**Hand-over after the visit to the machine rental firm**

They rent production machines to makers of electrical cabinets, and want a machine that meters and mixes two-part polyurethane and lays it as a foam gasket on doors and lids. We would build 150 a year.

**The work.** Gaskets lie within 2,000 × 1,100 mm, on faces 900 to 1,050 mm above the floor. Each tenant keeps his own table, which stands along one long side of our machine. Its other three sides must stay free for loading, and so must the space above it. The nozzle travels at up to 400 mm/s, keeps its height within 1 mm over the whole area, and carries 5 kg of hoses and resin. It must not drip between parts.

**The resin.** Polyol, which settles, and isocyanate, 5:1 by volume, 900 cm³/min together, at up to 20 bar at the nozzle end. Each supply takes a full 25-litre pail and stands under dry air at up to 2.5 bar. The resin supplier bans solvents: whatever is reused after mixing is flushed with water at 40 bar, then air at 6 bar.

**The site.** 380 V three-phase with neutral, 5.5 kW at most; dry air at 6 bar; tap water. Electrics to EN 60204-1. Expect dust, spilt resin and a new crew every few months. The firm's fitters want few kinds of spare motor.

**Moving it.** Units change site several times a year. Parked, the machine must fit 3.5 × 2.4 m of lorry floor and weigh no more than 1,500 kg. It must stand safely before it is bolted down.

**Money and means.** Works cost should stay under €32,000. We are a welding and machining shop. Our gantry mill faces 1.5 m in one setting, and there is no budget for moulds or casting patterns.

# The design

**Reaching over a table that isn't ours**

The table decides the layout. A bridge on two rails would be stiffest, but its second rail stands on the loading side. So everything stands on one base, and an arm reaches out from it.

A fixed arm fails on the lorry. With the suction hoses 0.65 m in front of the deck and the head at full reach, the machine would be about 2.95 m wide. I let the arm slide through its carriage instead. Parked, it runs from 1,050 mm in front of the deck's front edge to about 1,050 mm behind it, or 2.10 m. X runs along the base for 2,250 mm, Y is the ram with 1,250 mm, and Z is a 200 mm slide on its nose.

At full reach I estimate 85 kg of ram centred 1.10 m from the deck's front edge, 40 kg at the nozzle at 2.18 m, and 60 kg of carriage. About the rear X rail, at 0.70 m, that leaves some 790 N m. Over the 440 mm between the rails, the front rail is pulled up with 1.8 kN. Rollers on a plain track would lift off, so both long axes get profile rails, size 30 on X and size 20 under the ram. Of the Y blocks, the pair farther from the table stands 395 mm from the other and holds 940 N m, or 1.2 kN a block.

The ram is a welded box, 190 wide and 143 high, with a 12 mm sole and a top and sides of 5 mm. Triangles are cut into the sides and into about two thirds of the top, on the tail's side. Sole and uncut top give a second moment of about 12.5 × 10⁶ mm⁴. With 1.33 m beyond the blocks next to the table, the nose would then bend about 0.2 mm. The cut part of the top, shear in the truss and give in the guides add to that, so the 1 mm must be measured.

The base's long sides spread by 8 degrees towards the floor, which puts the levelling screws 172 mm outside the deck's edges. The extended ram tips with about 580 N m about the rear screws. The rest of the machine holds against it with over 5,000 N m, so it stands before it is anchored.

**Straight seats from a short mill**

At 150 a year without patterns, a cast bed is out. The frame is sawn 80 and 90 mm square and 100 × 80 mm tube with laser-cut plate, all S235. This is meant to serve the cost aim. Welding pulls it out of true, so the rail pads are milled afterwards, 20 mm bar down to 15. Each rail has two pads of 1,440 mm, one mill setting each. The rear pads keep a 3 mm high strip between rail and rack, and both bear on it, so they are parallel without gauging. The ram's sole has the same kind of strip, cut in two settings.

**Drives**

A 25 mm ball screw 2.4 m long whips at about 580 rpm (15.1 × 10⁷ × 22 / 2,400²). With a 10 mm lead, 400 mm/s needs 2,400 rpm. Helical racks of module 2 have no such limit.

- X: a 750 W servo, 10:1, on a 20-tooth pinion gives 2.39 × 10 × 0.9 / 0.0212 = 1,010 N. Some 190 kg at 2 m/s² needs 380 N.
- Y: a 400 W servo, 16:1, on 32 teeth gives 540 N. About 125 kg at 2 m/s² needs 250 N.
- Both motors turn at 2,250 rpm for 500 mm/s.
- Z is short, so a 16 × 10 ball screw suits it: 710 N against 190 N of weight. It would run down without current, so its servo has a brake.

Y, Z, mixer and both pumps share one size of 400 W servo, on Z with the brake. The pumps need far less: 20 bar on 3 cm³ a turn is about 1 N m, and each gets 11. One spare motor for four of these drives is worth that to a rental fitter.

Pleated bellows keep dust and resin off the X rails. They also limit the rubber end buffers to 11 mm of crush on the left and 14 mm on the right. Whether they take the 24 J of 190 kg at 500 mm/s in that must be worked out from their maker's curve.

**Metering, mixing and stopping the drip**

Module 1 gears of 24 teeth, 20 mm wide, deliver 2π × 24 × 20 = 3.0 cm³ a turn; gears 4 mm wide deliver 0.6. Equal speeds give 5:1, and 300 rpm gives 1,080 cm³/min. A cartridge in each pump spills at 30 bar.

A throw-away static mixer hardens at every long stop, and every crew would need a stock of them. I use a grooved 20 mm rotor in a 22 mm bore at 4,500 rpm. The servo is rated for 3,000, so what torque it can hold at that speed must be asked of its maker. Water and air enter just below the shaft seal, so the flush runs along the whole rotor. Polyol enters above isocyanate. Each needle fills its outlet and ends flush with the bore. A spring shuts it with 90 N, so lost air means closed valves; 6 bar on the piston gives 215 N against 130 N when open.

A separate nozzle valve would be one more pocket to clean. Instead an air cylinder lowers the whole spindle by 2 mm, and the stopped rotor's tip closes the nozzle's cone. The mixing body and chamber are 304 stainless, the shaft and rotor hardenable 420. The chamber unscrews from below, and the rotor after it.

**Tanks**

Both are 300 mm across in 3 mm stainless sheet and hold about 32 litres. At 2.5 bar the wall carries 12 MPa. The flat 12 mm lids see far more: 1.24 × 0.25 × 168² / 12², about 61 MPa, at the middle of a plain one, and twice that, 122 MPa, at the edge of the stirrer's bore. At 10 mm that edge would see about 175 MPa, against a yield near 210. Spun domes would be lighter, but the stirrer needs a flat seat. A paddle at 54 rpm keeps the polyol from settling. Load cells under the legs show what is left.

Each lid has a filling port with a ball valve and a plug, G1 on the polyol's and G1/2 on the isocyanate's, so the filling hoses can't be swapped. A hand pump for each resin, not in the model yet, is to go with the machine and empty the pail through the port, while the sleeve valve under the regulator vents the tank. The port sits 110 mm from the lid's middle, where a plain lid has 46 MPa around and 35 MPa outwards. Its edge then sees at most 3 × 46 − 35 = 103 MPa, less than the stirrer's bore.

**Wet side, dry side**

A sheet partition divides the base into a bay for rinse tank and pumps and a cabinet for the electrics. One cable chain runs from the deck to the carriage, a second over the ram. Resin hoses, water, air and leads share them, and a standing loop takes up the Z stroke. Guides, servos, reducers, pumps, ball valves, chains and switchgear are bought.

**Building and servicing it**

Weld, mill the pads, then weld on the rear guard, which would stand in the spindle's way; paint. Fit the rear rail and rack, the front rail, and the carriage. Slide the built ram into its blocks, then add Z unit, head, covers, chains and bellows. Pumps, tanks and cabinet follow. The motor plates of X and Y shift 2 mm each way to set the mesh. Doors open the cabinet from the front, and the hood lifts off after four screws.

**Check against the brief**

- Area: met. Travel is 2,250 × 1,250 mm, and 2,000 × 1,100 mm of it lies clear of the waste cup. The table must stay clear of that cup and of the head lowered to it.
- Working height: met, nozzle tip from 885 to 1,085 mm.
- Free table sides and space above: met, apart from the ram at work.
- 400 mm/s: met on motor speed and force, 500 mm/s.
- Height within 1 mm: to be tested.
- 5 kg at the head: met by the Z drive, 710 N. Even on top of the 190 N, 5 kg make only 240 N.
- No drip: to be tested.
- 5:1 and 900 cm³/min: not shown yet. Displacement gives 1,080, less what slips back at 20 bar, and the 4 mm gears lose the larger share. Each pump's delivery must be measured and its speed set to suit. The mix, the 20 bar and the 40 and 6 bar flush: to be tested.
- 25-litre pail: met on volume, about 32 litres, to be pumped in by hose through the filling ports once there are hand pumps. Without them the lids would have to come off for every pail, and lid A with its stirrer weighs about 20 kg.
- 2.5 bar: missed for now. Lid A's bore sees 122 MPa against a yield near 210, but the pedestal's blind screw holes close to it aren't in that sum. And the corner between shell and conical bottom isn't worked out. Its bending stress and that at the holes must be, before any pressure test. The regulators feed 2 bar at most; the safety valves open at 2.5. To work at 2.5 bar both must go higher, and the tanks be reckoned at the valves' new setting.
- 380 V, 5.5 kW: the supply is met, the power not shown. The motors' rated outputs add up to about 3.6 kW; losses, the 24 V supply and the peaks of X and Y come on top. The draw must be summed for dosing and for rinsing, and the drives limited to suit.
- Dust and spilt resin: met on X, under its bellows. Missed on Y, whose rails and rack lie open below the ram. Bellows have no room between the ram and the rear guard, so the blocks have metal scrapers besides their wipers, and a brush on each side of the pinion hangs from the Y motor plate. Both must be tried on hardened resin, and a cover for rails and rack that fits the gap must be drawn before release.
- EN 60204-1: to be inspected. There are a lockable main switch, a separate earth block and two contactors in series.
- Few spare motors: met. Six servos come in three kinds, counting the one with a brake; stirrer and rinse pump have motors of their own.
- Parked size: met, 3.06 × 2.10 m. X and Y have no brakes, so carriage and ram must be strapped; the straps must go with the machine, and have yet to be added to the model. Guarding is missed: at work the X chain swings out past the left end. It and the ram can crush a bystander, so a light curtain must stop the drives before anyone reaches their sweep, tail included. Its distance must be worked out from how long the unbraked axes take to stop.
- Mass: met by estimate, 1,280 kg against 1,500.
- Standing unbolted: met, 580 N m against over 5,000.
- €32,000: not costed. The tube frame, bought guides and shared servo are meant to serve it, but parts and hours must be added up before release.

The drives of Z, mixer and pumps are limited to their motors' rated 1.27 N m, a third of the peak. At the peak of 3.8 N m the mixer shaft's 4.6 mm neck would see 200 MPa; at the limit it sees 67. The pump couplings are rated at 16 N m and would meet 34; they meet 11. And the M5 screws of the Z end plates would carry about 5 kN each, where class 8.8 yields at about 9; they carry about 2.

The light curtain, the hand pumps, the straps, the cover for Y's rails and rack, and tanks that are shown to bear their pressure must be in place before release. The model has none of these yet.

design.py (build123d, millimetres) builds the pieces and their assembly, and ends with product, the parts list, where each made piece names the folder of its shop programs. Its other words: bodies: what moves as one, the first standing still; joins: how the copies of a body hold; joints: a tree, each at 0 in the pose drawn; stops: copies that meet at the end of a range; loops: pins that close a linkage; couples: gears, screws, belts and cables; springs: their two ends; cables: drawn only; order: each copy with the way it comes from, and how far; show: about six seconds of the product at work; slings: cloth or cord fast to two bodies; yearly: how many are made in a year; spec: the ratings, loads, sizes and flows of such a product; drives: what moves each axis; tools: tool points with their payload. Part 1 of 6:

FILE: design.py
"""Two-component foam-gasket dispenser: a carriage (X) on a welded base, a truss ram (Y), a slide (Z) and a dynamic mixing head."""
import math
from collections import defaultdict
from contextlib import contextmanager
from functools import cache

from build123d import *


UP, DOWN, RIGHT, LEFT, FORE, AFT = (0, 0, 1), (0, 0, -1), (1, 0, 0), (-1, 0, 0), (0, -1, 0), (0, 1, 0)
PITCH = {3: 0.5, 4: 0.7, 5: 0.8, 6: 1, 8: 1.25, 10: 1.5, 12: 1.75, 16: 2}
CLEARANCE = {3: 3.4, 4: 4.5, 5: 5.5, 6: 6.6, 8: 9, 10: 11}
EDGE_BREAK = 0.3  # on the cut edges that a hand meets; dressed with a flap wheel before the finish, which has no step here
COUNTERBORE = {4: (8, 4.5), 5: (10, 6), 6: (11, 6.5), 8: (14, 8.5)}
G8, G4, G38, G2, G1 = (9.73, 0.907), (13.16, 1.337), (16.66, 1.337), (20.96, 1.814), (33.25, 2.309)  # ISO 228 pipe threads G1/8 to G1


def grid(xs, ys, zs):
    return [(x, y, z) for x in xs for y in ys for z in zs]


def both(v, middle=0):
    return (middle - v, middle + v)


def row(first, pitch, count):
    return [first + k * pitch for k in range(count)]


def polar(r, angle, z=0):
    return (r * math.cos(math.radians(angle)), r * math.sin(math.radians(angle)), z)


def circle(d, count, z=0, first=45):
    return [polar(d / 2, first + 360 * k / count, z) for k in range(count)]


def level(points, z):
    return [(x, y, z) for x, y, _ in points]


def moved(points, by):
    return [tuple(Vector(p) + Vector(by)) for p in points]


# ---- Base. Both long sides lean in; s runs down a side from the deck's edge.
LENGTH, DECK_Z, DECK_T, LEAN = 2900, 900, 6, 8
DEPTH = 800
TUBE, POST_W, TUBE_WALL, TUBE_R = 80, 100, 6, 8
TOP_RAIL_S, BOTTOM_RAIL_S = 5, 730
OPENING_S = TOP_RAIL_S + TUBE
MIDDLE_POST_X = 1440
FOOT_T, FOOT_W, FOOT_Y, LEVEL_SCREW, ANCHOR = 15, 135, (-215, -30), (72, -172, 15), (32, -188, 15)
ANCHOR_SLOT, DECK_SEAM = 8, (88, 89)  # each way along x; the gap between the deck and the strip in front of it
SIN, COS = math.sin(math.radians(LEAN)), math.cos(math.radians(LEAN))
CORNER_POST_L = (DECK_Z - FOOT_T - TUBE / 2 * SIN) / COS - OPENING_S
TOP_CROSS_X, BOTTOM_CROSS_X = (50, 745, 1510, 2200, 2850), (50, 745, 1440, 2145, 2850)
FLOOR_Z, FLOOR_T, FLOOR_Y = 177, 4, -20
TOP_CROSS_Z, BOTTOM_CROSS_Z = DECK_Z - DECK_T - TUBE / 2, FLOOR_Z - FLOOR_T - TUBE / 2
SKIRT_Z, END_SHEET_T, BACK_SHEET_T = 98, 4, 2
PARTITION_X, PARTITION_T = 1479, 2
HIGH_WINDOW, LOW_WINDOW = (82, 175, 535, 600), (120, 225, 190, 250)  # cable ways in the partition: y, then z
GLANDS = [(660, 700), (150, 780)]  # y, z in the partition and in the right end sheet
FRONT = Pos(0, 0, DECK_Z) * Rot(-LEAN, 0, 0)
HALF_TURN = Pos(LENGTH, DEPTH, 0) * Rot(0, 0, 180)
REAR = HALF_TURN * FRONT
TRAY_X, TRAY_FRONT, RIM_W, RIM_H, TRAY_T, TRAY_Z = (52, 1098), -415, 40, 30, 4, 171
RIM_WALL = (2, 3)  # wall and corner radius
STOP_BUTTON, MAIN_SWITCH, CONSOLE = (560, 770), (245, 600), (120, 430)  # y, z: a stop button in each end sheet, outside the ram's sweep; the others in the right one
INLETS = {"mains": (245, 255), "air": (430, 730), "water": (600, 260)}  # y, z in the end sheets: water on the left, away from the cabinet
MANIFOLD = (PARTITION_X, *INLETS["air"])
AIR_UNIT, AIR_SWITCH = (LENGTH + END_SHEET_T, 10, 712), (LENGTH + END_SHEET_T, 22, 820)
FILL_VALVE = (LENGTH - 215, 0, -470)
BRACKET_HOLES, AIR_BRACKET_Y = grid(both(14), [0], [0]), 70


def side_y(z, depth=0):
    """The front side's y at height z, so far inside its face."""
    return (depth - (DECK_Z - z) * SIN) / COS


# ---- X guideway
BEAM, BEAM_Y, END_PLATE_T, CAP_T = 90, (220, 655), 8, 10
END_PLATE_Y, GUARD_Z, GUARD_T = (203, 755), 1082, 3
GUARD_BAR, GUARD_SCREWS = (6, 25), grid(row(10, 180, 17), [0], [GUARD_Z - DECK_Z - 15])  # a flat bar behind the guard stiffens its top edge
GUARD_SLOT = 1  # each way along x, under the heads; the middle hole is round and places the bar
PAD_T, PAD_STOCK, PAD_L = 15, 20, LENGTH / 2 - CAP_T
PAD_Z = DECK_Z + BEAM + PAD_T
X_RAIL_Y, X_RAIL_L = (260, 700), 2840
FRONT_PAD_W, REAR_PAD_Y = 60, (642, 732)
X_RAIL_HOLES = row(50, 80, 36)
CAP_HOLES = [(0, -20, -20), (0, 20, 20)]
END_PLATE_HOLES = [p for y in BEAM_Y for p in moved(CAP_HOLES, (0, y + BEAM / 2, DECK_Z + BEAM / 2))]
OILER, OILER_HOLES = (LENGTH + END_PLATE_T, 228, 1012), grid([0], [0], both(32))
# size: rail width, height, screw, counterbore, its depth; block width, height over the rail's seat, length, body length, holes across, along, thread, its depth
GUIDE = {30: (28, 26, 8, 14, 12, 60, 45, 97, 70, 40, 40, 8, 10), 20: (20, 17.5, 5, 9.5, 8.5, 44, 30, 80, 50, 32, 36, 5, 6), 15: (15, 15, 4, 7.5, 5.3, 34, 28, 61, 39, 26, 26, 4, 5)}
MODULE, HELIX, PINION_TEETH, BACKLASH = 2, 19.528, {"X": 20, "Y": 32}, 0.2  # module 2 helical rack, 20/3 mm pitch
RACK, RACK_L, RACK_HOLE_Y = 24, {"X": 2400, "Y": 1600}, -13
RACK_HOLES = {axis: row(50, 100, length // 100) for axis, length in RACK_L.items()}
RACK_PITCH = math.pi * MODULE / math.cos(math.radians(HELIX))
PINION_R = {axis: RACK_PITCH * teeth / math.tau for axis, teeth in PINION_TEETH.items()}
X_RACK_Y, X_RACK_X = 640, 2550
X_DATUM, X_DATUM_H = (X_RACK_Y + RACK - MODULE, X_RAIL_Y[1] - GUIDE[30][0] / 2), 3  # a strip between the rack and the master rail, which both bear on it
WORK = {"X": (-2148, 102), "Y": (0, 1250), "Z": (-200, 0)}
OVERRUN, SWITCH_LEAD = {"X": 7, "Y": 22, "Z": 12}, 5  # from the work area to each buffer, and to each limit switch; the X buffers give their stroke before the bellows close
X_RANGE, Y_RANGE, Z_RANGE = [(low - OVERRUN[axis], high + OVERRUN[axis]) for axis, (low, high) in WORK.items()]
# Way bellows: y, z, pleats and their depth. A pleat closes to 2 mm, and opens to about 1.6 depths. The right one has little room, so its pleats are deep
BELLOWS, CUFF_T = {"Left bellows": ((218, 742), (1008, 1058), 70, 22), "Right bellows": ((END_PLATE_Y[0], 742), (1008, 1074), 34, 42)}, 2
CUFF_HOLES, CUFF_FLAP = grid([0], (330, 480, 630), [1064]), 16

# ---- Carriage; x from the saddle's left edge, z from its underside
CARRIAGE_X, SADDLE_Z = 2310, PAD_Z + GUIDE[30][6]
SADDLE_L, SADDLE_Y, SADDLE_T, SADDLE_STOCK = 395, (215, 740), 20, 25
CARRIAGE = Pos(CARRIAGE_X, 0, SADDLE_Z)
X_BLOCKS = grid((55, 346), X_RAIL_Y, [0])
X_DRIVE = (80, X_RACK_Y - PINION_R["X"], 0)
X_PLATE, X_PLATE_BOLTS, REDUCER_PASS = (124, 92, 12), grid(both(48), both(30), [0]), 86
MESH_SET = 2  # the motor plates slide this far each way
SLOT_WASHER = (8.4, 16, 1.6)  # ISO 7089 M8, under each head that stands on one of their slots
LUG_X, LUG_Y, LUG_H = (295, 325), 480, 65
LUG_BOLTS = grid([sum(LUG_X) / 2], both(13, LUG_Y), [0])
BUFFER, SMALL_BUFFER = (40, 25, 8), (20, 15, 6)  # diameter, height, stud
STOP_PLATE_T, STOP_PLATE_Y, STOP_PLATE_Z, X_BUFFER_Z = 15, (440, 565), (980, 1030), 1005
STOP_FACES = (CARRIAGE_X + LUG_X[0] + X_RANGE[0] - BUFFER[1], CARRIAGE_X + LUG_X[1] + X_RANGE[1] + BUFFER[1])
SENSOR_HOLES = grid([14], both(5), [0])
X_LIMITS = [face - CARRIAGE_X - end - side * SWITCH_LEAD for face, end, side in zip(STOP_FACES, WORK["X"], (-1, 1))]
X_SENSORS = [Pos(x, y, 0) * Rot(180, 0, turn) for x, y, turn in ((X_LIMITS[0], 520, 0), (X_LIMITS[1], 520, 180), (X_LIMITS[1] + 20, 550, 180))]  # two limits and home, which see the stop plates
SENSOR_PASS = (300, 590, SADDLE_T)
PROFILE, PROFILE_CORE, POST_X, POST_Y = 40, 6.8, 22, (315, 385)
ARM_Z, ARM_Y, CROSS_L = 523, (-45, 405), 308
ARM_TOP = SADDLE_Z + ARM_Z + PROFILE / 2
COVER_T, COVER_Y, COVER_TOP, COVER_LIP = 2, (220, 710), 590, 22
COVER_SCREW, COVER_FOOT_Y = (0, 243, ARM_Z), (420, 700)
COVER_FEET = grid([13], (450, 570, 680), [SADDLE_T])
JUNCTION, JUNCTION_HOLES = (90, 390, SADDLE_T), grid([0], both(34), [0])

# ---- Ram; x from its middle, z from its underside
RAM_X, RISER_T = 2545, 17
RAM_Z = SADDLE_Z + SADDLE_T + RISER_T + GUIDE[20][6]
RAM = Pos(RAM_X, 0, RAM_Z)
RAM_MIDDLE = RAM_X - CARRIAGE_X
RAM_W, RAM_H, RAM_SHEET, SOLE_W, SOLE_T, SOLE_STOCK = 190, 143, 5, 214, 12, 15
RAM_Y = (-1050, 750)  # tail
BAY = 278
BULKHEAD_Y = row(-994, BAY, 7)
WINDOW_Z, WINDOW_R = (38, 122), 6
Y_RAIL_X, Y_RAIL_L, Y_RAIL_HOLES = 55, RAM_Y[1] - RAM_Y[0], row(RAM_Y[0] + 30, 60, 30)
RISER, RISER_Y, RISER_SHOULDER = (166, 80), (280, 675), 4  # a shoulder lines up each block
RISER_BOLTS, RISER_DOWELS = [(-20, -22, 0), (20, 22, 0)], [(-20, 22, 0), (20, -22, 0)]
DOWEL_SLOT = (0.5, 12)  # each way, and deep: one dowel places the riser, and the other only clocks it, in a slot that points at the first
Y_RACK_X, Y_RACK_Y = -109, 620
Y_DATUM, Y_DATUM_H = (Y_RACK_X + RACK - MODULE, -Y_RAIL_X - GUIDE[20][0] / 2), 2  # as on X
Y_DRIVE = (RAM_MIDDLE + Y_RACK_X - PINION_R["Y"], 480, 80)  # the whole drive stands beside the ram's sole
Y_PLATE_X, Y_PLATE_W, Y_PLATE_T, Y_FOOT_W = (-67, 32), 100, 12, 28
Y_GUARD_X, Y_GUARD_R = 15, 39  # the foot's cheeks shut the pinion in
Y_PLATE_BOLTS = grid([Y_PLATE_X[0] + Y_FOOT_W / 2], row(-39, 26, 4), [0])
BRUSH_BOLTS = grid([22.5], both(44), [0])  # a brush on each side of the pinion keeps the rack clean
Y_STOP, Y_STOP_SIZE, Y_BUFFER_Z = (RAM_MIDDLE, 480, SADDLE_T), (56, 30, 44), 26
Y_STOP_BOLTS = grid(both(19), [0], [0])
DOGS = {"Y dog": ((40, 50, 27), 8, grid([0], both(13), [0])), "Dog": ((30, 30, 25), 5, grid([0], both(8), [0]))}  # size, screw, holes
Y_DOG_L = DOGS["Y dog"][0][1]
DOG_REACH = Y_STOP_SIZE[1] / 2 + BUFFER[1] + Y_DOG_L / 2
Y_DOGS = [(0, Y_STOP[1] + DOG_REACH - Y_RANGE[0], 0), (0, Y_STOP[1] - DOG_REACH - Y_RANGE[1], 0)]
Y_LIMITS = [y + end + side * (Y_DOG_L / 2 + SWITCH_LEAD) for (_, y, _), end, side in zip(Y_DOGS, WORK["Y"], (-1, 1))]
Y_SENSORS = [Pos(RAM_MIDDLE, y, SADDLE_T) for y in (Y_LIMITS[1], Y_LIMITS[0], Y_LIMITS[0] + 20)]  # two limits and home, which see the dogs
NOSE_T, NOSE_STOCK, NOSE_H, GUSSET = 15, 20, 323, (280, 170)
RAM_JUNCTION = (0, RAM_Y[1], 215)
CHAIN_PAD = (192, 50, 25)

# ---- Z unit; x from the ram's middle, y from the nose plate's face, z from Z_DATUM above the floor
Z_DATUM = 1060  # nothing that is fixed to the ram hangs lower than the raised nozzle
Z_UNIT = Pos(RAM_X, RAM_Y[1] + NOSE_T, Z_DATUM)
BACK_W, BACK_T, BACK_Z = 227, 15, (45, 500)
NOSE_BOLTS, NOSE_DOWELS = grid(both(78), [0], (120, 240, 345)), grid(both(78), [0], [190])
Z_RAIL_X, Z_RAIL_L, Z_RAIL_HOLES, Z_BLOCK_Z = 50, 420, row(100, 60, 7), (322, 440)
SCREW_Y, SCREW_LEAD = BACK_T + 25, 10
FIXED_Z, FLOATING_Z = 410, 80  # undersides of the BK12 and BF12 supports
FIXED_HOLES, FLOATING_HOLES = grid(both(23), [0], (6, 19)), grid(both(23), [0], [10])
NUT_Z, NUT_HOUSING = 335, (52, 40, 40)
NUT_HOLES = [polar(19, a) for a in (45, 135, 225, 315)]
NUT_BOLTS = grid(both(20), [0], (8, 20))
SPACER, SPACER_Z = (34, 17), (BACK_Z[0] + SMALL_BUFFER[1] - Z_RANGE[0], 467)
SLIDE_Y, SLIDE_T, SLIDE_W, SLIDE_Z = BACK_T + GUIDE[15][6] + SPACER[1], 13, 200, (185, BACK_Z[1] - SMALL_BUFFER[1] - Z_RANGE[1])
END_T, END_W, FOOT_D, MOTOR_PLATE_D = 12, 140, 56, 72  # the slide passes in front of the foot plate
END_BOLTS, FOOT_BUFFERS, TOP_BUFFERS = grid((-55, 0, 55), [BACK_T / 2], [0]), grid(both(Z_RAIL_X), [46], [0]), grid(both(Z_RAIL_X), [59], [0])
Z_DOG = (-85, SLIDE_Y, 370)
Z_LIMITS = [Z_DOG[2] + end + side * (DOGS["Dog"][0][1] / 2 + SWITCH_LEAD) for end, side in zip(WORK["Z"], (-1, 1))]
Z_SENSORS = [Pos(-88, BACK_T, z) * Rot(-90, 0, 0) for z in (Z_LIMITS[0], Z_LIMITS[1] - 20, Z_LIMITS[1])]  # lower limit, home, upper limit
HOOD_T, HOOD_D, HOOD_Z = 1.5, 265, (212, 730)
HOOD_BEVEL, HOOD_SLOT = (75, 60), (46, 195)  # the sides slope down from the front, so deep and so far
HOOD_SCREWS = grid([0], [BACK_T / 2], (265, 410))
ISLAND, ISLAND_HOLES = (0, SLIDE_Y + SLIDE_T, 395), grid(both(76), [0], [0])
# Two brackets grip the hoses and cables, one on the back plate and one on the slide; between them stands a loop that rolls with the stroke
BRACKET_T, BRACKET_W, BRACKET_D, BRACKET_H = 3, 200, 86, 55
BRACKET_SCREWS, BRACKET_WINDOW = grid(both(88), [0], [-42]), (-92, 92, 53, 75)
BRACKETS = {"ram": Pos(0, 0, 490) * Rot(0, 0, 180), "slide": Pos(0, SLIDE_Y + SLIDE_T, 500)}

# ---- Mixing head, on its own axis, z from the mixing body's underside
HEAD_OFFSET, HEAD_Z = 88, 110
HEAD = Z_UNIT * Pos(0, SLIDE_Y + SLIDE_T + HEAD_OFFSET, HEAD_Z)
HEX, BODY_H, MIX_BORE = 70, 75, 22
BODY_BOLTS, BODY_SPIGOT = [polar(29, a) for a in (30, 150, 210, 330)], (30, 5)  # the spigot centres seal and nozzle on the spindle
MIXER_SEAL, MIXER_SEAL_Z = (10, 20, 7), 55
WEEP_D, WEEP_Z, WEEP_ANGLES = 5, 68, (240, 300)  # what passes the seal runs out here, below the bearings
VALVES = {"A": (0, 38), "B": (180, 30), "water": (60, 48), "air": (120, 48)}  # angle and height: polyol enters above isocyanate, and the rinse right under the seal
VALVE_LIFT, SHUT_OFF = 2.5, 2
NOZZLE_Z, SEAT_Z, NOZZLE_BORE = -85, -55, 4
HOUSING_H, HOUSING_FLOOR, LEDGE_H, LEDGE_Y, QUILL_D = 80, 6, 40, -33, 40
HOUSING_BOLTS = grid(both(27), [-HEAD_OFFSET], (BODY_H + 10, BODY_H + 30))
BUSH_D, BUSH_L, QUILL_KEY = 44, 30, (24, -24)  # two bushes guide the quill, and a dowel takes the motor's torque
QUILL_Z, BEARING_Z = (85, 159), (91, 147)
QUILL_BOLTS = circle(33, 4)
LANTERN, LANTERN_H, LUG_T = 62, 59, 10
LANTERN_WINDOW = (both(14), (QUILL_Z[1] + 7, QUILL_Z[1] + 50))  # reaches both screws of the coupling, and the shaft's locking hole
CYLINDER_Y, CYLINDER_H, CYLINDER_BOLTS = -60, 35, [(-17, -17, 0), (17, 17, 0)]
ROTOR_D, ROTOR_TOP, ROTOR_GROOVES = 20, 45, row(-40, 10, 8)
ROTOR_GROOVE, ROTOR_SLOT = (14, 5), (4, 2.5)  # root diameter and width; width and depth
ROTOR_SOCKET, ROTOR_FLATS = ROTOR_TOP - 12, (17, -15, -10)  # the floor of the bore that centres it on the shaft; spanner flats
SHAFT_TOP, TRACK_D, LOCK_PIN_Z = 183, 9.97, 168.5
HEAD_HOSE, PILOT_TUBE = {"A": 14, "B": 10, "water": 10, "air": 8}, 4  # outside; the thick polyol needs a bore of 10
CUP, CUP_AT, CUP_HOLDER_W, CUP_HOLDER_T, RINSE_Z = (110, 90, 130), (RAM_X, HEAD.position.Y, 861), 150, 4, -190  # a waste cup under the parked nozzle, just below its reach, takes the rinse

# ---- Drives. Frame size: bolt circle, screw, pilot, flange thickness, shaft, its length, key, body length
SERVO = {60: (70, 5, 50, 8, 14, 30, 5, 72), 80: (90, 6, 70, 10, 19, 35, 6, 100)}
REDUCER = {60: (14, 35, 5, 106), 80: (20, 40, 6, 112)}  # output shaft, its length, key, case length
RATIO, BRAKE_H, ENCODER_H = {"Reducer 60": 10, "Reducer 80": 10, "Y reducer": 16}, 35, 30
SHAFT_COLLAR = 4  # below the reducer's flange: proud of the fixed pilot, so that the pinion's hub runs clear
SHAFT_END = {"X": (6, 20, 28, 4), "Y": (5, 16, 22, 3)}  # each pinion is clamped to its shaft's collar: screw, its length, washer, its thickness
RACK_DRIVES = {"X": ("Reducer 80", 80, SADDLE_Z - PAD_Z), "Y": ("Y reducer", 60, SADDLE_Z + Y_DRIVE[2] - RAM_Z + RACK)}  # reducer, frame, from its flange to the pinion's end

# ---- Tanks, on their own axes
TANKS = {"A": (284, -224), "B": (796, -228)}
SHELL_D, SHELL_T, SHELL_Z = 300, 3, (355, 812)
TANK_BAR = 2.5  # what the flat lids bear with margin; the pumps are fed at 1 to 2 bar
LID_D, LID_T, FLANGE_T, LID_BOLTS = 366, 12, 10, circle(336, 6, first=0)
LID_Z = SHELL_Z[1] + FLANGE_T + LID_T
SEAL_BORE, SEAL_CORD, GROOVE = 310, 4, (5.4, 3.1)  # the ring lies against the groove's outer wall
GROOVE_D = (SEAL_BORE + 2 * SEAL_CORD - 2 * GROOVE[0], SEAL_BORE + 2 * SEAL_CORD)
DISH_HOLE, DISH_FLAT, DISH_H, BOSS_D, BOSS_H = 34, 90, 35, 44, 24
BOSS_Z = SHELL_Z[0] - DISH_H - BOSS_H + SHELL_T
LEG, LEG_WALL, LEG_TOP, LEG_ANGLES = 25, (2, 3), 398, (90, 210, 330)
LEG_R = (SHELL_D + LEG) / 2
CELL_SPACER_T, CELL_H, CELL_R, CELL_BOLTS, TANK_FOOT_T, FOOT_BOLT_R = 12, 20, (70, 207), (82, 107), 5, 194
CELL_Z = TRAY_Z + CELL_SPACER_T
AIR_PORT = {"A": polar(136, 148, LID_Z), "B": polar(136, 27, LID_Z)}
SPARE_PORT = {"A": polar(114, 23, LID_Z), "B": polar(114, -19, LID_Z)}
FILLING_PORT = polar(110, 209)  # from the lid's middle; its thread is that of the tank's outlet, so the two resins' hoses can't be swapped
LID_HANDLE, LID_HANDLE_H, LID_HANDLE_D, LID_HANDLE_R, LID_HANDLE_ANGLE = 175, 45, 10, 15, -61
OUTLET_Z, OUTLET_TURN = 268, {"A": -5, "B": 7}
OUTLET = {"A": (G1, 42, 34), "B": (G2, 28, 14)}  # thread, body, hose
OUTLET_Y = (-38, -108, -190)  # where valve, strainer and hose elbow begin
STIRRER_ANGLE, PEDESTAL_PLATE, PLATE_T, COLUMN_D, COLUMN_H = 51, 78, 8, 56, 59
PEDESTAL_BOLTS, COLUMN_BOLTS = grid(both(30), both(30), [0]), circle(45.5, 4, first=0)
STIRRER_SEAL, PEDESTAL_SPIGOT = (20, 35, 6), 2.5  # a ring through the pedestal's base enters the seal's seat below and the bearing's above
GEARBOX_BOLTS = grid((-22, 58), both(37), [0])
GEARBOX_Z = LID_Z + 2 * PLATE_T + COLUMN_H
PADDLE_Z, PADDLE_W, PADDLE_H, PADDLE_HOLES = 400, 240, 200, (25, 175)

# ---- Pumps: x, y of the shaft and the top of the port block; gears 20 and 4 wide give 3 and 0.6 cm3 a turn
PUMPS, GEAR_W = {"A": (1175, -15, 372), "B": (1305, -15, 260)}, {"A": 20, "B": 4}
PUMP_TEETH, PUMP_BLOCK_H, PORT_X = 24, 56, -12
RELIEF, RELIEF_BAR = (19, 34, -PUMP_BLOCK_H / 2), 30  # a cartridge in the block's back spills from the outlet to the inlet
PUMP_BOLTS = grid(both(33), both(27), [0])
BELL_H, BELL_W, BELL_D, BELL_BACK, EAR_W, BELL_EAR = 96, 86, 70, 5, 116, 10
EAR_BOLTS = grid(both(49), [BELL_D / 2], (22, 62))
PUMP_PLATE_Y, PUMP_PLATE_T = PUMPS["A"][1] + BELL_D / 2, 8
PUMP_STAY_Y, PUMP_STAY_Z = -50, (300, 400)  # ties the pump plate to the middle post

# ---- Doors; x from the hinge, z up the leaning side
DOOR_HINGE_X = {"left": MIDDLE_POST_X + POST_W / 2, "right": LENGTH - POST_W}
DOOR_W, DOOR_GAP, DOOR_S, DOOR_T, DOOR_LIP = 650, 3, (88, 724), 1.5, 20
HINGE_S, HINGE_T, HINGE_OUT, HINGE_HOLES = (188, 626), 5, 6, grid([21], [0], both(14))
HINGE_BAR = (30, 6)
HANDLE_X, HANDLE_S, HANDLE_SPAN = 599, 408, 90
VENT_X, VENT_S, VENT, VENT_CUT = 139, 577, 134, 106
SELECTORS, PANEL_HOLE = grid((130, 254), [0], [-209]), 22.3  # IEC 60947-5-1 22 mm devices
LOCKS, LOCK_HOLE = grid([-601], [0], (-135, -680)), 19.3
DOOR_STOP, DOOR_STOP_X = (160, 4, 33), 2145
LIP_T, LIP_REACH, LIP_LEG, LIP_S = 2, 22, 18, (122, 580)  # the left door's lip lies behind the right door
MAGNET, MAGNET_AT = (13, 18), (-35, 0, DOOR_STOP[2] / 2)

# ---- Cabinet and bay
PLATE_Y, BACKPLATE_T, BACKPLATE_X, BACKPLATE_Z = 370, 4, (1520, 2780), (212, 775)
BAR_X, BAR_W, BAR_T = (1620, 2700), 50, 10
BACKPLATE_BOLTS = grid(BAR_X, [PLATE_Y], (235, 560))
DRIVE_X, DRIVE_Z, DRIVE_HOLES = row(1680, 70, 6), 680, grid([0], [0], both(80))
CONTROLLER, CONTROLLER_HOLES = (2220, PLATE_Y, DRIVE_Z), grid(both(108), [0], [0])
BOARD_AT, BOARD_SIZE, BOARD_HOLES, SPACER_H = (2480, PLATE_Y, DRIVE_Z), (140, 80), grid(both(64), both(34), [0]), 10
BOARD_PLUGS = {"supply": (-51, -30), "inputs": (0, 30), "outputs": (0, -30), "brake": (44, -30)}
DIN_Z, DIN_X, DIN_L, DIN_HOLES = 380, 1660, 1000, row(20, 240, 5)
EARTH_STUD, FRAME_EARTH_Z, EARTH_WASHER_T, EARTH_LUG_T = (1560, PLATE_Y, 300), 195, 0.7, 0.8
DUCT, CABINET_DUCTS, DUCT_L = 40, grid([1680], [PLATE_Y], (500, 260)), 900
DUCT_HOLES, TRAY_DUCT_HOLES, SLOT_PITCH = (60, 840), (20, 60), 12.5
DUCT_SLOT = 1  # each way; the fixing holes in a duct's floor are oblong, as it is sold
BAY_DUCT, TRAY_DUCT, TRAY_DUCT_L = (210, 82, FLOOR_Z), (541, 60, FLOOR_Z), 445
RINSE_TANK, RINSE_SIZE, RINSE_T = (320, 350, FLOOR_Z), (300, 320, 270), 1.5
RINSE_FEET = grid([RINSE_SIZE[0] / 2 + 16], both(100), [0])
# The inlet stands 26 above the overflow's bore, so that tank water cannot reach it; the level switch shuts the fill valve below both
RINSE_LOW, RINSE_LEVEL, RINSE_OVERFLOW, RINSE_INLET = [(RINSE_SIZE[0] / 2 + RINSE_T, y, z) for y, z in ((0, 40), (0, 170), (80, 200), (0, 242))]
OVERFLOW_BEND, OVERFLOW_HOSE = (50, 45), 30  # out, and down
OVERFLOW_DRAIN = (RINSE_TANK[0] - RINSE_OVERFLOW[0] - OVERFLOW_BEND[0], RINSE_TANK[1] - RINSE_OVERFLOW[1])
RINSE_PUMP, RINSE_PUMP_FEET = (1130, 380, FLOOR_Z), grid(both(50), both(62), [0])

# ---- Cable chains: pitch 64, 135 wide inside
LINK, LINK_H, LINK_W, PLUG_D = 64, {"X": 62, "Y": 52}, 160, 22
END_DROP = {axis: h / 2 + 1 for axis, h in LINK_H.items()}
END_HOLES, END_FOOT_Y = (42, 72), 88
X_CHAIN_Y, Y_CHAIN_X = 100, RAM_X
CABLE_WINDOW = (1385, 1462, 80, 166)
# first pivot, last pivot, links, links in the bend, turns that lay the first links down, droop at the last pivot
CHAINS = {"X": ((1375, DECK_Z + END_DROP["X"]), (CARRIAGE_X + POST_X - END_HOLES[0], ARM_TOP + END_DROP["X"]), 36, 15.1, (), 0),
          "Y": ((158, RAM_Z + RAM_H + CHAIN_PAD[2] + END_DROP["Y"]), (ARM_Y[0] + PROFILE / 2 - END_HOLES[1], ARM_TOP + END_DROP["Y"]), 33, 7, (-6.5, 1, 1, 1.5, 1, 1, 1), 2.5)}
CHAIN_PAD_Y = CHAINS["Y"][0][0] + END_HOLES[1]


def chain_turns(axis, lying, bend):
    """The turn at each pivot when so many links lie flat and each link of the loop turns by bend; the rest is the upper run's camber."""
    _, _, links, loop, first, droop = CHAINS[axis]
    ramp = lambda v: min(max(v, 0), 1)
    upper = [ramp(k - lying - loop) for k in range(links + 1)]
    camber = (180 - droop - bend * loop) / sum(upper)
    return [(first[k] if k < len(first) else 0) + bend * (ramp(k - lying) - u) + camber * u + droop * (k == links) for k, u in enumerate(upper)]


def chain_pivots(axis, turns):
    (u, w), heading, pivots = CHAINS[axis][0], 180, []
    for turn in turns:
        heading -= turn
        pivots.append((u, w, heading))
        u, w = u + LINK * math.cos(math.radians(heading)), w + LINK * math.sin(math.radians(heading))
    return pivots


@cache
def chain_shape(axis, travel=0):
    """The turns that bring the last pivot to its bracket when the axis has moved by travel."""
    (u0, _), (u1, w1), links, loop, *_ = CHAINS[axis]
    u1 += travel if axis == "X" else -travel
    miss = lambda a, b: [v - goal for v, goal in zip(chain_pivots(axis, chain_turns(axis, a, b))[-1], (u1, w1))]
    lying, bend, step = (links - loop - (u1 - u0) / LINK) / 2, 175 / loop, 1e-4
    for _ in range(30):
        (e, f), (ea, fa), (eb, fb) = miss(lying, bend), miss(lying + step, bend), miss(lying, bend + step)
        det = ((ea - e) * (fb - f) - (eb - e) * (fa - f)) / step
        lying, bend = lying - (e * (fb - f) - f * (eb - e)) / det, bend - (f * (ea - e) - e * (fa - f)) / det
    return chain_turns(axis, lying, bend)


def chain_places(axis):
    plane = Pos(0, X_CHAIN_Y, 0) if axis == "X" else Pos(Y_CHAIN_X, 0, 0) * Rot(0, 0, 90)
    return [plane * Pos(u, 0, w) * Rot(0, -heading, 0) for u, w, heading in chain_pivots(axis, chain_shape(axis))]


# ======================================================================== features

def aim(point, way=UP):
    """A place at point with its z along way."""
    return Location(Plane(origin=point, z_dir=way))


def spots(place, points):
    return [tuple((place * Pos(p)).position) for p in points]


def heading(place, way):
    return [round(v, 5) for v in (place * Pos(way)).position - place.position]


def block(xs, ys, zs, mode=Mode.ADD):
    with Locations((min(xs), min(ys), min(zs))):
        Box(abs(xs[1] - xs[0]), abs(ys[1] - ys[0]), abs(zs[1] - zs[0]), align=Align.MIN, mode=mode)


def boss(d, length, points=((0, 0, 0),), way=UP, mode=Mode.ADD):
    with Locations(*[aim(p, way) for p in points]):
        Cylinder(d / 2, length, align=(Align.CENTER, Align.CENTER, Align.MIN), mode=mode)


def drilled(d, depth, points=((0, 0, 0),), face=UP):
    """Holes into the face that looks that way."""
    boss(d, depth, points, -Vector(face), Mode.SUBTRACT)


def tapped(m, depth, points, face=UP, blind=True):
    """Threads at their major diameter; m is a metric size or (diameter, pitch). A blind one is drilled three pitches deeper."""
    d, pitch = m if isinstance(m, tuple) else (m, PITCH[m])
    drilled(d, depth, points, face)
    if blind:
        drilled(round((d - pitch) * 10 + 0.01) / 10, depth + 3 * pitch, points, face)


def counterbored(m, depth, points, face=UP):
    drilled(CLEARANCE[m], depth, points, face)
    drilled(*COUNTERBORE[m], points, face)


def prism(corners, depth, plane=Plane.XY, mode=Mode.ADD, radius=0):
    """An outline on the plane, extruded along its normal."""
    face = Face(Wire.make_polygon(corners))
    extrude(plane * (face.fillet_2d(radius, face.vertices()) if radius else face), depth, dir=plane.z_dir, mode=mode)


def rounded(xs, ys, radius, depth, plane=Plane.XY, mode=Mode.ADD):
    prism([(xs[0], ys[0]), (xs[1], ys[0]), (xs[1], ys[1]), (xs[0], ys[1])], depth, plane, mode, radius)


def turned(outline, mode=Mode.ADD):
    """An outline of (diameter, z) revolved about z."""
    revolve(Face(Wire.make_polygon([(d / 2, 0, z) for d, z in outline])), Axis.Z, mode=mode)


def hexagon(across, z0, z1, plane=Plane.XY):
    prism([polar(across / math.sqrt(3), 30 + 60 * k)[:2] for k in range(6)], z1 - z0, plane.offset(z0))


def box_tube(w, h, wall, radius, length, plane):
    rounded(both(w / 2), both(h / 2), radius, length, plane)
    rounded(both(w / 2 - wall), both(h / 2 - wall), radius - wall, length, plane, Mode.SUBTRACT)


def sawn(point, keep):
    """A mitre through point; what lies toward keep stays."""
    split(bisect_by=Plane(origin=point, z_dir=keep), keep=Keep.TOP)


def obround(d, centres):
    r, c = d / 2, centres / 2
    return Face(Wire([edge for s in (-1, 1) for edge in (Edge.make_three_point_arc((s * c, -r), (s * (c + r), 0), (s * c, r)), Edge.make_line((-c, s * r), (c, s * r)))]))


def slots(d, travel, depth, points, angle=0, plane=Plane.XY):
    for p in points:
        extrude(Pos(p) * plane.location * Rot(0, 0, angle) * obround(d, 2 * travel), depth, dir=-plane.z_dir, mode=Mode.SUBTRACT)


def break_edges(sheet, t, where=lambda face: True):
    """Breaks the cut edges on both sides of a flat or bent sheet; its cut faces are those no wider than its thickness t."""
    cut = sheet.faces().filter_by(lambda f: 2 * f.area < t * sum(e.length for e in f.edges()))
    rims = set(cut.filter_by(where).edges())
    chamfer([e for e in (sheet.faces() - cut).edges().sort_by(Axis.X) if e in rims], EDGE_BREAK)


def flange(start, end, out, up, t, height):
    """A 90 degree flange, inside radius t, on the edge start-end of a sheet's outer face; height is measured outside."""
    o, out, up, k = Vector(start), Vector(out), Vector(up), math.sqrt(0.5)
    at = lambda a, b: o + out * a + up * b
    outline = [Edge.make_three_point_arc(at(0, 0), at(2 * t * k, 2 * t * (1 - k)), at(2 * t, 2 * t)), *Wire.make_polygon([at(2 * t, 2 * t), at(2 * t, height), at(t, height), at(t, 2 * t)], close=False).edges(),
               Edge.make_three_point_arc(at(t, 2 * t), at(t * k, t * (2 - k)), at(0, t)), Edge.make_line(at(0, t), at(0, 0))]
    extrude(Face(Wire(outline)), (Vector(end) - o).length, dir=(Vector(end) - o).normalized())


def bent_rod(d, corners, radius, mode=Mode.ADD):
    """A round bar through the corners, with square bends of that radius."""
    points, edges = [Vector(p) for p in corners], []
    last = points[0]
    for a, b, c in zip(points, points[1:], points[2:]):
        back, on = (a - b).normalized() * radius, (c - b).normalized() * radius
        edges += [Edge.make_line(last, b + back), Edge.make_tangent_arc(b + back, -back, b + on)]
        last = b + on
    edges.append(Edge.make_line(last, points[-1]))
    sweep(Face(Wire.make_circle(d / 2, Plane(origin=points[0], z_dir=points[1] - points[0]))), Wire(edges), mode=mode)


def keyed_shaft(d, key, z0, z1, play=0.0, mode=Mode.ADD):
    """A shaft with its parallel key (DIN 6885), or with play the bore and keyway for it."""
    boss(d, z1 - z0, [(0, 0, z0)], mode=mode)
    block((0, d / 2 + 0.4 * key + play), both(key / 2), (z0, z1) if play else (z0 + 2, z1 - 6), mode)


def gear_face(module, teeth, pressure, backlash, addendum):
    """An involute wheel with a tooth on +x."""
    r, inv = module * teeth / 2, lambda a: math.tan(a) - a
    base, tip, root = r * math.cos(pressure), r + addendum, r - 1.25 * addendum
    half = lambda q: math.degrees((math.pi * module / 2 - backlash) / (2 * r) + inv(pressure) - inv(math.acos(base / q)))
    edges = []
    for k in range(teeth):
        a, b = 360 * k / teeth, 360 * (k + 1) / teeth
        for side in (-1, 1):
            edges.append(Edge.make_three_point_arc(*[polar(q, a + side * half(q)) for q in (base, r, tip)]))
            edges.append(Edge.make_line(polar(root, a + side * half(base)), polar(base, a + side * half(base))))
        edges += [Edge.make_line(polar(tip, a - half(tip)), polar(tip, a + half(tip))), Edge.make_line(polar(root, a + half(base)), polar(root, b - half(base)))]
    return Face(Wire(edges))


def block_holes(size, z=0):
    """The tapped holes of a guide block that runs along x."""
    return grid(both(GUIDE[size][10] / 2), both(GUIDE[size][9] / 2), [z])


def servo_holes(frame, z=0):
    return circle(SERVO[frame][0], 4, z)


X_BLOCK_HOLES = [p for at in X_BLOCKS for p in moved(block_holes(30), at)]
Y_BLOCK_HOLES = [(x + b, a, 0) for x in both(Y_RAIL_X) for a, b, _ in block_holes(20)]
Z_BLOCK_HOLES = [(b, 0, z + a) for z in Z_BLOCK_Z for a, b, _ in block_holes(15)]
RACKS = {"X": Pos(X_RACK_X, X_RACK_Y, PAD_Z) * Rot(0, 0, 180), "Y": Location(Plane(origin=(Y_RACK_X, Y_RACK_Y, 0), x_dir=FORE, z_dir=DOWN))}
rack_holes = lambda axis, z=0: spots(RACKS[axis], grid(RACK_HOLES[axis], [RACK_HOLE_Y], [z]))
sensor_holes = lambda sensors, z=0: [p for at in sensors for p in spots(at, level(SENSOR_HOLES, z))]
CELLS = [Pos(TANKS[t]) * Rot(0, 0, a) for t in TANKS for a in LEG_ANGLES]
ACROSS = Plane(origin=(0, 0, 0), x_dir=RIGHT, z_dir=FORE)


# ======================================================================== base weldment

@cache
def make_top_rail():
    with BuildPart() as rail:
        box_tube(TUBE, TUBE, TUBE_WALL, TUBE_R, LENGTH, Plane.YZ)
    return rail.part


@cache
def make_bottom_rail():
    with BuildPart() as rail:
        box_tube(TUBE, TUBE, TUBE_WALL, TUBE_R, LENGTH - 2 * POST_W, Plane.YZ)
    return rail.part


def hinge_holes(side, depth=0):
    """The screws of both hinges of a door, in the leaves on that side of the pin."""
    return [(side * x, depth, z - s) for s in HINGE_S for x, _, z in HINGE_HOLES]


def post(length, mitred, hinge_side=0):
    """A post that hangs from its top end; the hinges' pins lie on its edge toward hinge_side."""
    with BuildPart() as tube:
        box_tube(POST_W, TUBE, TUBE_WALL, TUBE_R, length + 20 * mitred, Plane.XY.offset(-length - 20 * mitred))
        if mitred:
            sawn((0, 0, -length), (0, -SIN, COS))
        else:
            chamfer(tube.faces().filter_by(Plane.XY).edges(), EDGE_BREAK)
        if hinge_side:
            tapped(5, TUBE_WALL, moved(hinge_holes(-hinge_side), (hinge_side * POST_W / 2, -TUBE / 2, OPENING_S)), FORE, blind=False)
    return tube.part


@cache
def make_corner_post():
    return post(CORNER_POST_L, True)


@cache
def make_hinge_corner_post():
    return post(CORNER_POST_L, True, -1)


@cache
def make_middle_post():
    return post(BOTTOM_RAIL_S - OPENING_S, False)


@cache
def make_hinge_middle_post():
    return post(BOTTOM_RAIL_S - OPENING_S, False, 1)


def cross_half(z):
    return DEPTH / 2 - side_y(z, TUBE)


def cross_tube(z):
    half = cross_half(z)
    with BuildPart() as tube:
        box_tube(TUBE, TUBE, TUBE_WALL, TUBE_R, 2 * half + 40, ACROSS.offset(-half - 20))
        for side in (-1, 1):
            sawn((0, side * half, 0), (0, -side * COS, -SIN))
    return tube.part


@cache
def make_top_cross():
    return cross_tube(TOP_CROSS_Z)


@cache
def make_bottom_cross():
    return cross_tube(BOTTOM_CROSS_Z)


@cache
def make_foot_plate():
    with BuildPart() as plate:
        rounded((0, FOOT_W), FOOT_Y, 6, FOOT_T)
        tapped(16, FOOT_T, [LEVEL_SCREW], blind=False)
        slots(18, ANCHOR_SLOT, FOOT_T, [ANCHOR])
    return plate.part


DECK_CHAIN_HOLES = grid([CHAINS["X"][0][0] + END_HOLES[1]], both(END_FOOT_Y, X_CHAIN_Y), [0])


def deck_plate(ys):
    with BuildPart() as plate:
        block((0, LENGTH), ys, (-DECK_T, 0))
        rounded(CABLE_WINDOW[:2], CABLE_WINDOW[2:], 6, DECK_T, Plane.XY.offset(-DECK_T), Mode.SUBTRACT)
        break_edges(plate, DECK_T)
        tapped(5, DECK_T, [p for p in DECK_CHAIN_HOLES if ys[0] < p[1] < ys[1]], blind=False)
    return plate.part


@cache
def make_deck():
    return deck_plate((DECK_SEAM[1], DEPTH))


@cache
def make_deck_strip():
    return deck_plate((0, DECK_SEAM[0]))


BAY_DUCT_HOLES = [(BAY_DUCT[0] + x, BAY_DUCT[1], 0) for x in DUCT_HOLES] + [(TRAY_DUCT[0], TRAY_DUCT[1] - y, 0) for y in TRAY_DUCT_HOLES]
RINSE_TANK_HOLES = level(moved(RINSE_FEET + spots(Rot(0, 0, 180), RINSE_FEET), RINSE_TANK), 0)
RINSE_PUMP_HOLES = level(moved(RINSE_PUMP_FEET, RINSE_PUMP), 0)


@cache
def make_floor():
    with BuildPart() as floor:
        block((0, LENGTH), (FLOOR_Y, DEPTH - FLOOR_Y), (-FLOOR_T, 0))
        break_edges(floor, FLOOR_T)
        tapped(4, FLOOR_T, BAY_DUCT_HOLES, blind=False)
        drilled(CLEARANCE[6], FLOOR_T, RINSE_TANK_HOLES + RINSE_PUMP_HOLES)
        drilled(OVERFLOW_HOSE + 6, FLOOR_T, [(*OVERFLOW_DRAIN, 0)])
    return floor.part


def side_outline(z0, z1, depth=0):
    return [(side_y(z0, depth), z0), (DEPTH - side_y(z0, depth), z0), (DEPTH - side_y(z1, depth), z1), (side_y(z1, depth), z1)]


@cache
def make_left_end_sheet():
    with BuildPart() as sheet:
        prism(side_outline(SKIRT_Z, DECK_Z), END_SHEET_T, Plane.YZ)
        break_edges(sheet, END_SHEET_T)
        drilled(16.2, END_SHEET_T, [(0, *INLETS["water"])], LEFT)
        drilled(PANEL_HOLE, END_SHEET_T, [(0, *STOP_BUTTON)], LEFT)
    return sheet.part


AIR_BRACKET_HOLES = [(END_SHEET_T, y + AIR_BRACKET_Y + dy, z) for _, y, z in (AIR_UNIT, AIR_SWITCH) for dy, _, _ in BRACKET_HOLES]


@cache
def make_right_end_sheet():
    with BuildPart() as sheet:
        prism(side_outline(SKIRT_Z, DECK_Z), END_SHEET_T, Plane.YZ)
        break_edges(sheet, END_SHEET_T)
        tapped(4, END_SHEET_T, AIR_BRACKET_HOLES, RIGHT, blind=False)
        drilled(32.3, END_SHEET_T, [(END_SHEET_T, *p) for p in (INLETS["mains"], CONSOLE)], RIGHT)
        drilled(PANEL_HOLE, END_SHEET_T, [(END_SHEET_T, *p) for p in (STOP_BUTTON, MAIN_SWITCH)], RIGHT)
        drilled(16.2, END_SHEET_T, [(END_SHEET_T, *p) for p in (INLETS["air"], GLANDS[1])], RIGHT)
    return sheet.part


@cache
def make_back_sheet():
    with BuildPart() as sheet:
        block((0, LENGTH), (-BACK_SHEET_T, 0), (-BOTTOM_RAIL_S - TUBE / 2, -TOP_RAIL_S - TUBE / 2))
        break_edges(sheet, BACK_SHEET_T)
        drilled(CLEARANCE[4], BACK_SHEET_T, moved(BRACKET_HOLES, FILL_VALVE), AFT)
    return sheet.part


@cache
def make_partition():
    with BuildPart() as sheet:
        prism(side_outline(FLOOR_Z, TOP_CROSS_Z - TUBE / 2, TUBE), PARTITION_T, Plane.YZ)
        for window in (HIGH_WINDOW, LOW_WINDOW):
            rounded(window[:2], window[2:], 6, PARTITION_T, Plane.YZ, Mode.SUBTRACT)
        drilled(16.2, PARTITION_T, [(0, *p) for p in (INLETS["air"], GLANDS[0])], LEFT)
    return sheet.part


@cache
def make_pump_plate():
    (xa, _, za), (xb, _, zb) = PUMPS.values()
    x0, x1, step = xa - EAR_W / 2, MIDDLE_POST_X - POST_W / 2, xa + EAR_W / 2
    with BuildPart() as plate:
        prism([(x0, FLOOR_Z), (x1, FLOOR_Z), (x1, zb + 140), (step, zb + 140), (step, za + BELL_H), (x0, za + BELL_H)], PUMP_PLATE_T, ACROSS.offset(-PUMP_PLATE_T))
        for x, _, z in PUMPS.values():
            tapped(6, PUMP_PLATE_T, [(x + a, 0, z + b) for a, _, b in EAR_BOLTS], FORE, blind=False)
            extrude(ACROSS * Pos(x + (PORT_X + RELIEF[0]) / 2, z + RELIEF[2]) * obround(36, RELIEF[0] - PORT_X), PUMP_PLATE_T, dir=AFT, mode=Mode.SUBTRACT)
    return plate.part


@cache
def make_pump_stay():
    with BuildPart() as stay:
        block((-PUMP_PLATE_T, 0), (PUMP_STAY_Y, PUMP_PLATE_Y), PUMP_STAY_Z)
    return stay.part


@cache
def make_backplate_bar():
    with BuildPart() as bar:
        block(both(BAR_W / 2), (0, BAR_T), (0, DECK_Z - DECK_T - FLOOR_Z))
        tapped(8, BAR_T, [(0, 0, z - FLOOR_Z) for _, _, z in BACKPLATE_BOLTS[:2]], FORE, blind=False)
        tapped(6, BAR_T, [(0, 0, FRAME_EARTH_Z - FLOOR_Z)], FORE, blind=False)
    return bar.part


@cache
def make_door_stop():
    with BuildPart() as stop:
        Box(*DOOR_STOP, align=(Align.CENTER, Align.MIN, Align.MIN))
        tapped(4, DOOR_STOP[1], [MAGNET_AT], FORE, blind=False)
    return stop.part


@cache
def make_guide_beam():
    with BuildPart() as beam:
        box_tube(BEAM, BEAM, TUBE_WALL, TUBE_R, 2 * PAD_L, Plane.YZ)
    return beam.part


@cache
def make_beam_cap():
    with BuildPart() as cap:
        rounded(both(BEAM / 2), both(BEAM / 2), TUBE_R, CAP_T, Plane.YZ)
        tapped(8, CAP_T, CAP_HOLES, LEFT, blind=False)
    return cap.part

def pad(xs, ys, rail_y):
    """Half of a rail seat, milled flat after welding; the rear one keeps the datum strip."""  # in halves for the gantry mill's table
    on = lambda points: [(x, y, PAD_T) for x, y, _ in points if xs[0] < x < xs[1] and ys[0] < y < ys[1]]
    with BuildPart() as bar:
        block(xs, ys, (0, PAD_T))
        tapped(8, PAD_T, on(grid(X_RAIL_HOLES, [rail_y], [0])), blind=False)
        if on(rack_holes("X")):
            block(xs, X_DATUM, (PAD_T, PAD_T + X_DATUM_H))
            tapped(6, PAD_T, on(rack_holes("X")), blind=False)
    return bar.part


@cache
def make_front_pad():
    return pad((CAP_T, LENGTH / 2), both(FRONT_PAD_W / 2), 0)


@cache
def make_left_rear_pad():
    return pad((CAP_T, LENGTH / 2), REAR_PAD_Y, X_RAIL_Y[1])


@cache
def make_right_rear_pad():
    return pad((LENGTH / 2, LENGTH - CAP_T), REAR_PAD_Y, X_RAIL_Y[1])


@cache
def make_end_plate():
    with BuildPart() as plate:
        block((0, END_PLATE_T), END_PLATE_Y, (0, GUARD_Z - DECK_Z))
        break_edges(plate, END_PLATE_T)
        drilled(CLEARANCE[8], END_PLATE_T, moved(END_PLATE_HOLES, (0, 0, -DECK_Z)), LEFT)
        tapped(4, END_PLATE_T, moved(CUFF_HOLES + moved(OILER_HOLES, (0, *OILER[1:])), (0, 0, -DECK_Z)), LEFT, blind=False)
        tapped(4, 10, level(moved(CUFF_HOLES, (END_PLATE_T / 2, 0, 0)), GUARD_Z - DECK_Z))
    return plate.part


@cache
def make_guard():
    middle = GUARD_SCREWS[len(GUARD_SCREWS) // 2]
    with BuildPart() as strip:
        block((0, LENGTH), (0, GUARD_T), (0, GUARD_Z - DECK_Z))
        break_edges(strip, GUARD_T)
        drilled(CLEARANCE[4], GUARD_T, [middle], FORE)
        slots(CLEARANCE[4], GUARD_SLOT, GUARD_T, [p for p in GUARD_SCREWS if p != middle], plane=ACROSS)
    return strip.part


@cache
def make_guard_bar():
    (t, h), top = GUARD_BAR, GUARD_Z - DECK_Z
    with BuildPart() as bar:
        block((0, LENGTH), (0, t), (top - h, top))
        chamfer(bar.faces().filter_by(Plane.YZ).edges(), EDGE_BREAK)
        tapped(4, t, GUARD_SCREWS, FORE, blind=False)
    return bar.part


@cache
def make_cup_holder():
    reach = DEPTH - side_y(CUP_AT[2] - CUP_HOLDER_T) - CUP_AT[1]
    with BuildPart() as plate:
        rounded(both(CUP_HOLDER_W / 2), (reach, CUP_HOLDER_W / 2), 6, CUP_HOLDER_T, Plane.XY.offset(-CUP_HOLDER_T))
        drilled(CUP[0] + 2, CUP_HOLDER_T)
    return plate.part


@cache
def make_stop_plate():
    with BuildPart() as plate:
        block((0, STOP_PLATE_T), (BEAM_Y[0] + BEAM, BEAM_Y[1]), (0, STOP_PLATE_Z[0] - DECK_Z))  # from beam to beam
        block((0, STOP_PLATE_T), STOP_PLATE_Y, (0, STOP_PLATE_Z[1] - DECK_Z))
        tapped(8, STOP_PLATE_T, [(0, LUG_Y, X_BUFFER_Z - DECK_Z)], LEFT, blind=False)
    return plate.part


RIM_Z = FLOOR_Z - RIM_H / 2
RIM_FRONT_L, RIM_SIDE_L = TRAY_X[1] - TRAY_X[0] - RIM_W, side_y(RIM_Z) - TRAY_FRONT - RIM_W / 2


@cache
def make_tray_front():
    with BuildPart() as tube:
        box_tube(RIM_W, RIM_H, *RIM_WALL, RIM_FRONT_L + 2 * RIM_W, Plane.YZ.offset(-RIM_FRONT_L / 2 - RIM_W))
        for side in (-1, 1):
            sawn((side * RIM_FRONT_L / 2, 0, 0), (-side, -1, 0))
    return tube.part


def tray_side(side):
    with BuildPart() as tube:
        box_tube(RIM_W, RIM_H, *RIM_WALL, RIM_SIDE_L + 2 * RIM_W, Plane.YZ.offset(-RIM_W))
        sawn((0, 0, 0), (1, -side, 0))
        sawn((RIM_SIDE_L, 0, 0), (-COS, 0, SIN))
    return tube.part


@cache
def make_tray_left():
    return tray_side(-1)


@cache
def make_tray_right():
    return tray_side(1)


TRAY_BACK = side_y(TRAY_Z - TRAY_T)


@cache
def make_tray_floor():
    with BuildPart() as sheet:
        block((TRAY_X[0] + RIM_W, TRAY_X[1] - RIM_W), (TRAY_FRONT + RIM_W, TRAY_BACK), (-TRAY_T, 0))
    return sheet.part


# ======================================================================== carriage

@cache
def make_saddle():
    top = lambda points: level(points, SADDLE_T)
    with BuildPart() as saddle:
        rounded((0, SADDLE_L), SADDLE_Y, 5, SADDLE_T)
        break_edges(saddle, SADDLE_T)
        counterbored(8, SADDLE_T, top(X_BLOCK_HOLES + LUG_BOLTS))
        counterbored(8, SADDLE_T, grid([POST_X], POST_Y, [0]), DOWN)
        drilled(REDUCER_PASS, SADDLE_T, top([X_DRIVE]))
        drilled(24, SADDLE_T, [SENSOR_PASS])
        slots(CLEARANCE[8], MESH_SET, SADDLE_T, top(moved(X_PLATE_BOLTS, X_DRIVE)), 90)
        for y in RISER_Y:
            tapped(8, SADDLE_T, top(moved(RISER_BOLTS, (RAM_MIDDLE, y, 0))), blind=False)
            drilled(6, SADDLE_T, top(moved(RISER_DOWELS, (RAM_MIDDLE, y, 0))))
        tapped(8, SADDLE_T, top(moved(Y_PLATE_BOLTS, Y_DRIVE) + moved(Y_STOP_BOLTS, Y_STOP)), blind=False)
        tapped(5, 12, COVER_FEET)
        tapped(4, 10, spots(Pos(JUNCTION) * Rot(0, 0, 90), JUNCTION_HOLES) + top(moved(CUFF_HOLES, (SADDLE_L - CUFF_FLAP / 2, 0, 0))))
        tapped(3, 8, sensor_holes(Y_SENSORS))
        tapped(3, 8, sensor_holes(X_SENSORS), DOWN)
        tapped(4, 10, moved(CUFF_HOLES, (0, 0, -SADDLE_Z)), LEFT)
    return saddle.part


@cache
def make_x_motor_plate():
    w, d, t = X_PLATE
    with BuildPart() as plate:
        rounded(both(w / 2), both(d / 2), 6, t, Plane.XY.offset(-t))
        drilled(60, 3.5)  # pilot of the size 80 reducer
        drilled(44, t)
        drilled(CLEARANCE[6], t, circle(70, 4))
        tapped(8, t, X_PLATE_BOLTS, blind=False)
    return plate.part


@cache
def make_stop_lug():
    with BuildPart() as lug:
        block(both((LUG_X[1] - LUG_X[0]) / 2), both(25), (-LUG_H, 0))
        tapped(8, 17, grid([0], [y - LUG_Y for _, y, _ in LUG_BOLTS], [0]))
    return lug.part


RISER_SEAT = Y_RAIL_X + GUIDE[20][5] / 2


@cache
def make_riser():
    (x0, y0, _), (x1, y1, _), (travel, depth) = *RISER_DOWELS, DOWEL_SLOT
    with BuildPart() as riser:
        rounded(both(RISER[0] / 2), both(RISER[1] / 2), 4, RISER_T + RISER_SHOULDER)
        block(both(RISER_SEAT), both(RISER[1] / 2), (RISER_T, RISER_T + RISER_SHOULDER), Mode.SUBTRACT)
        counterbored(8, RISER_T, level(RISER_BOLTS, RISER_T))
        drilled(6, RISER_T, [(x0, y0, RISER_T)])
        slots(6, travel, depth, [(x1, y1, depth)], math.degrees(math.atan2(y1 - y0, x1 - x0)))
        counterbored(5, RISER_T, Y_BLOCK_HOLES, DOWN)
    return riser.part


Y_FOOT_H = Y_DRIVE[2] - Y_PLATE_T - SADDLE_T


@cache
def make_y_motor_foot():
    with BuildPart() as foot:
        rounded((Y_PLATE_X[0], Y_GUARD_X), both(Y_PLATE_W / 2), 4, Y_FOOT_H)
        rounded((-Y_GUARD_R, 3 * Y_GUARD_X), both(Y_GUARD_R), 20, Y_FOOT_H, mode=Mode.SUBTRACT)
        drilled(CLEARANCE[8], Y_FOOT_H, level(Y_PLATE_BOLTS, Y_FOOT_H))
    return foot.part


@cache
def make_y_motor_plate():
    with BuildPart() as plate:
        rounded(Y_PLATE_X, both(Y_PLATE_W / 2), 4, Y_PLATE_T, Plane.XY.offset(-Y_PLATE_T))
        drilled(SERVO[60][2], Y_PLATE_T)
        slots(CLEARANCE[8], MESH_SET, Y_PLATE_T, Y_PLATE_BOLTS)
        counterbored(5, Y_PLATE_T, servo_holes(60, -Y_PLATE_T), DOWN)
        counterbored(4, Y_PLATE_T, BRUSH_BOLTS)
    return plate.part


@cache
def make_rack_brush():
    """Its bristles reach into the rack's gaps, but are drawn cut off at the teeth."""
    h, reach = RACK + 1, PINION_R["Y"] - MODULE - BRUSH_BOLTS[0][0] - 0.2
    with BuildPart() as brush:
        block(both(4.5), both(6), (-h, 0))
        block((4.5, reach), both(5), (-h, -1))
        drilled(4, 10)
    return brush.part


@cache
def make_y_stop():
    w, d, h = Y_STOP_SIZE
    with BuildPart() as stop:
        block(both(w / 2), both(d / 2), (0, h))
        counterbored(8, h, level(Y_STOP_BOLTS, h))
        tapped(8, d, [(0, -d / 2, Y_BUFFER_Z)], FORE, blind=False)
    return stop.part


def dog_block(name):
    (w, length, h), screw, points = DOGS[name]
    with BuildPart() as dog:
        block(both(w / 2), both(length / 2), (0, h))
        counterbored(screw, h, level(points, h))
    return dog.part


@cache
def make_y_dog():
    return dog_block("Y dog")


@cache
def make_dog():
    return dog_block("Dog")


def profile_outline():
    """40 x 40 aluminium profile, slot 8."""
    h = PROFILE / 2
    side = [(-h + 1.5, -h), (-4.1, -h), (-4.1, -15.7), (-10, -15.7), (-10, -13), (-4.8, -7.8), (4.8, -7.8), (10, -13), (10, -15.7), (4.1, -15.7), (4.1, -h), (h - 1.5, -h)]
    return [(x * c - y * s, x * s + y * c) for c, s in ((1, 0), (0, 1), (-1, 0), (0, -1)) for x, y in side]
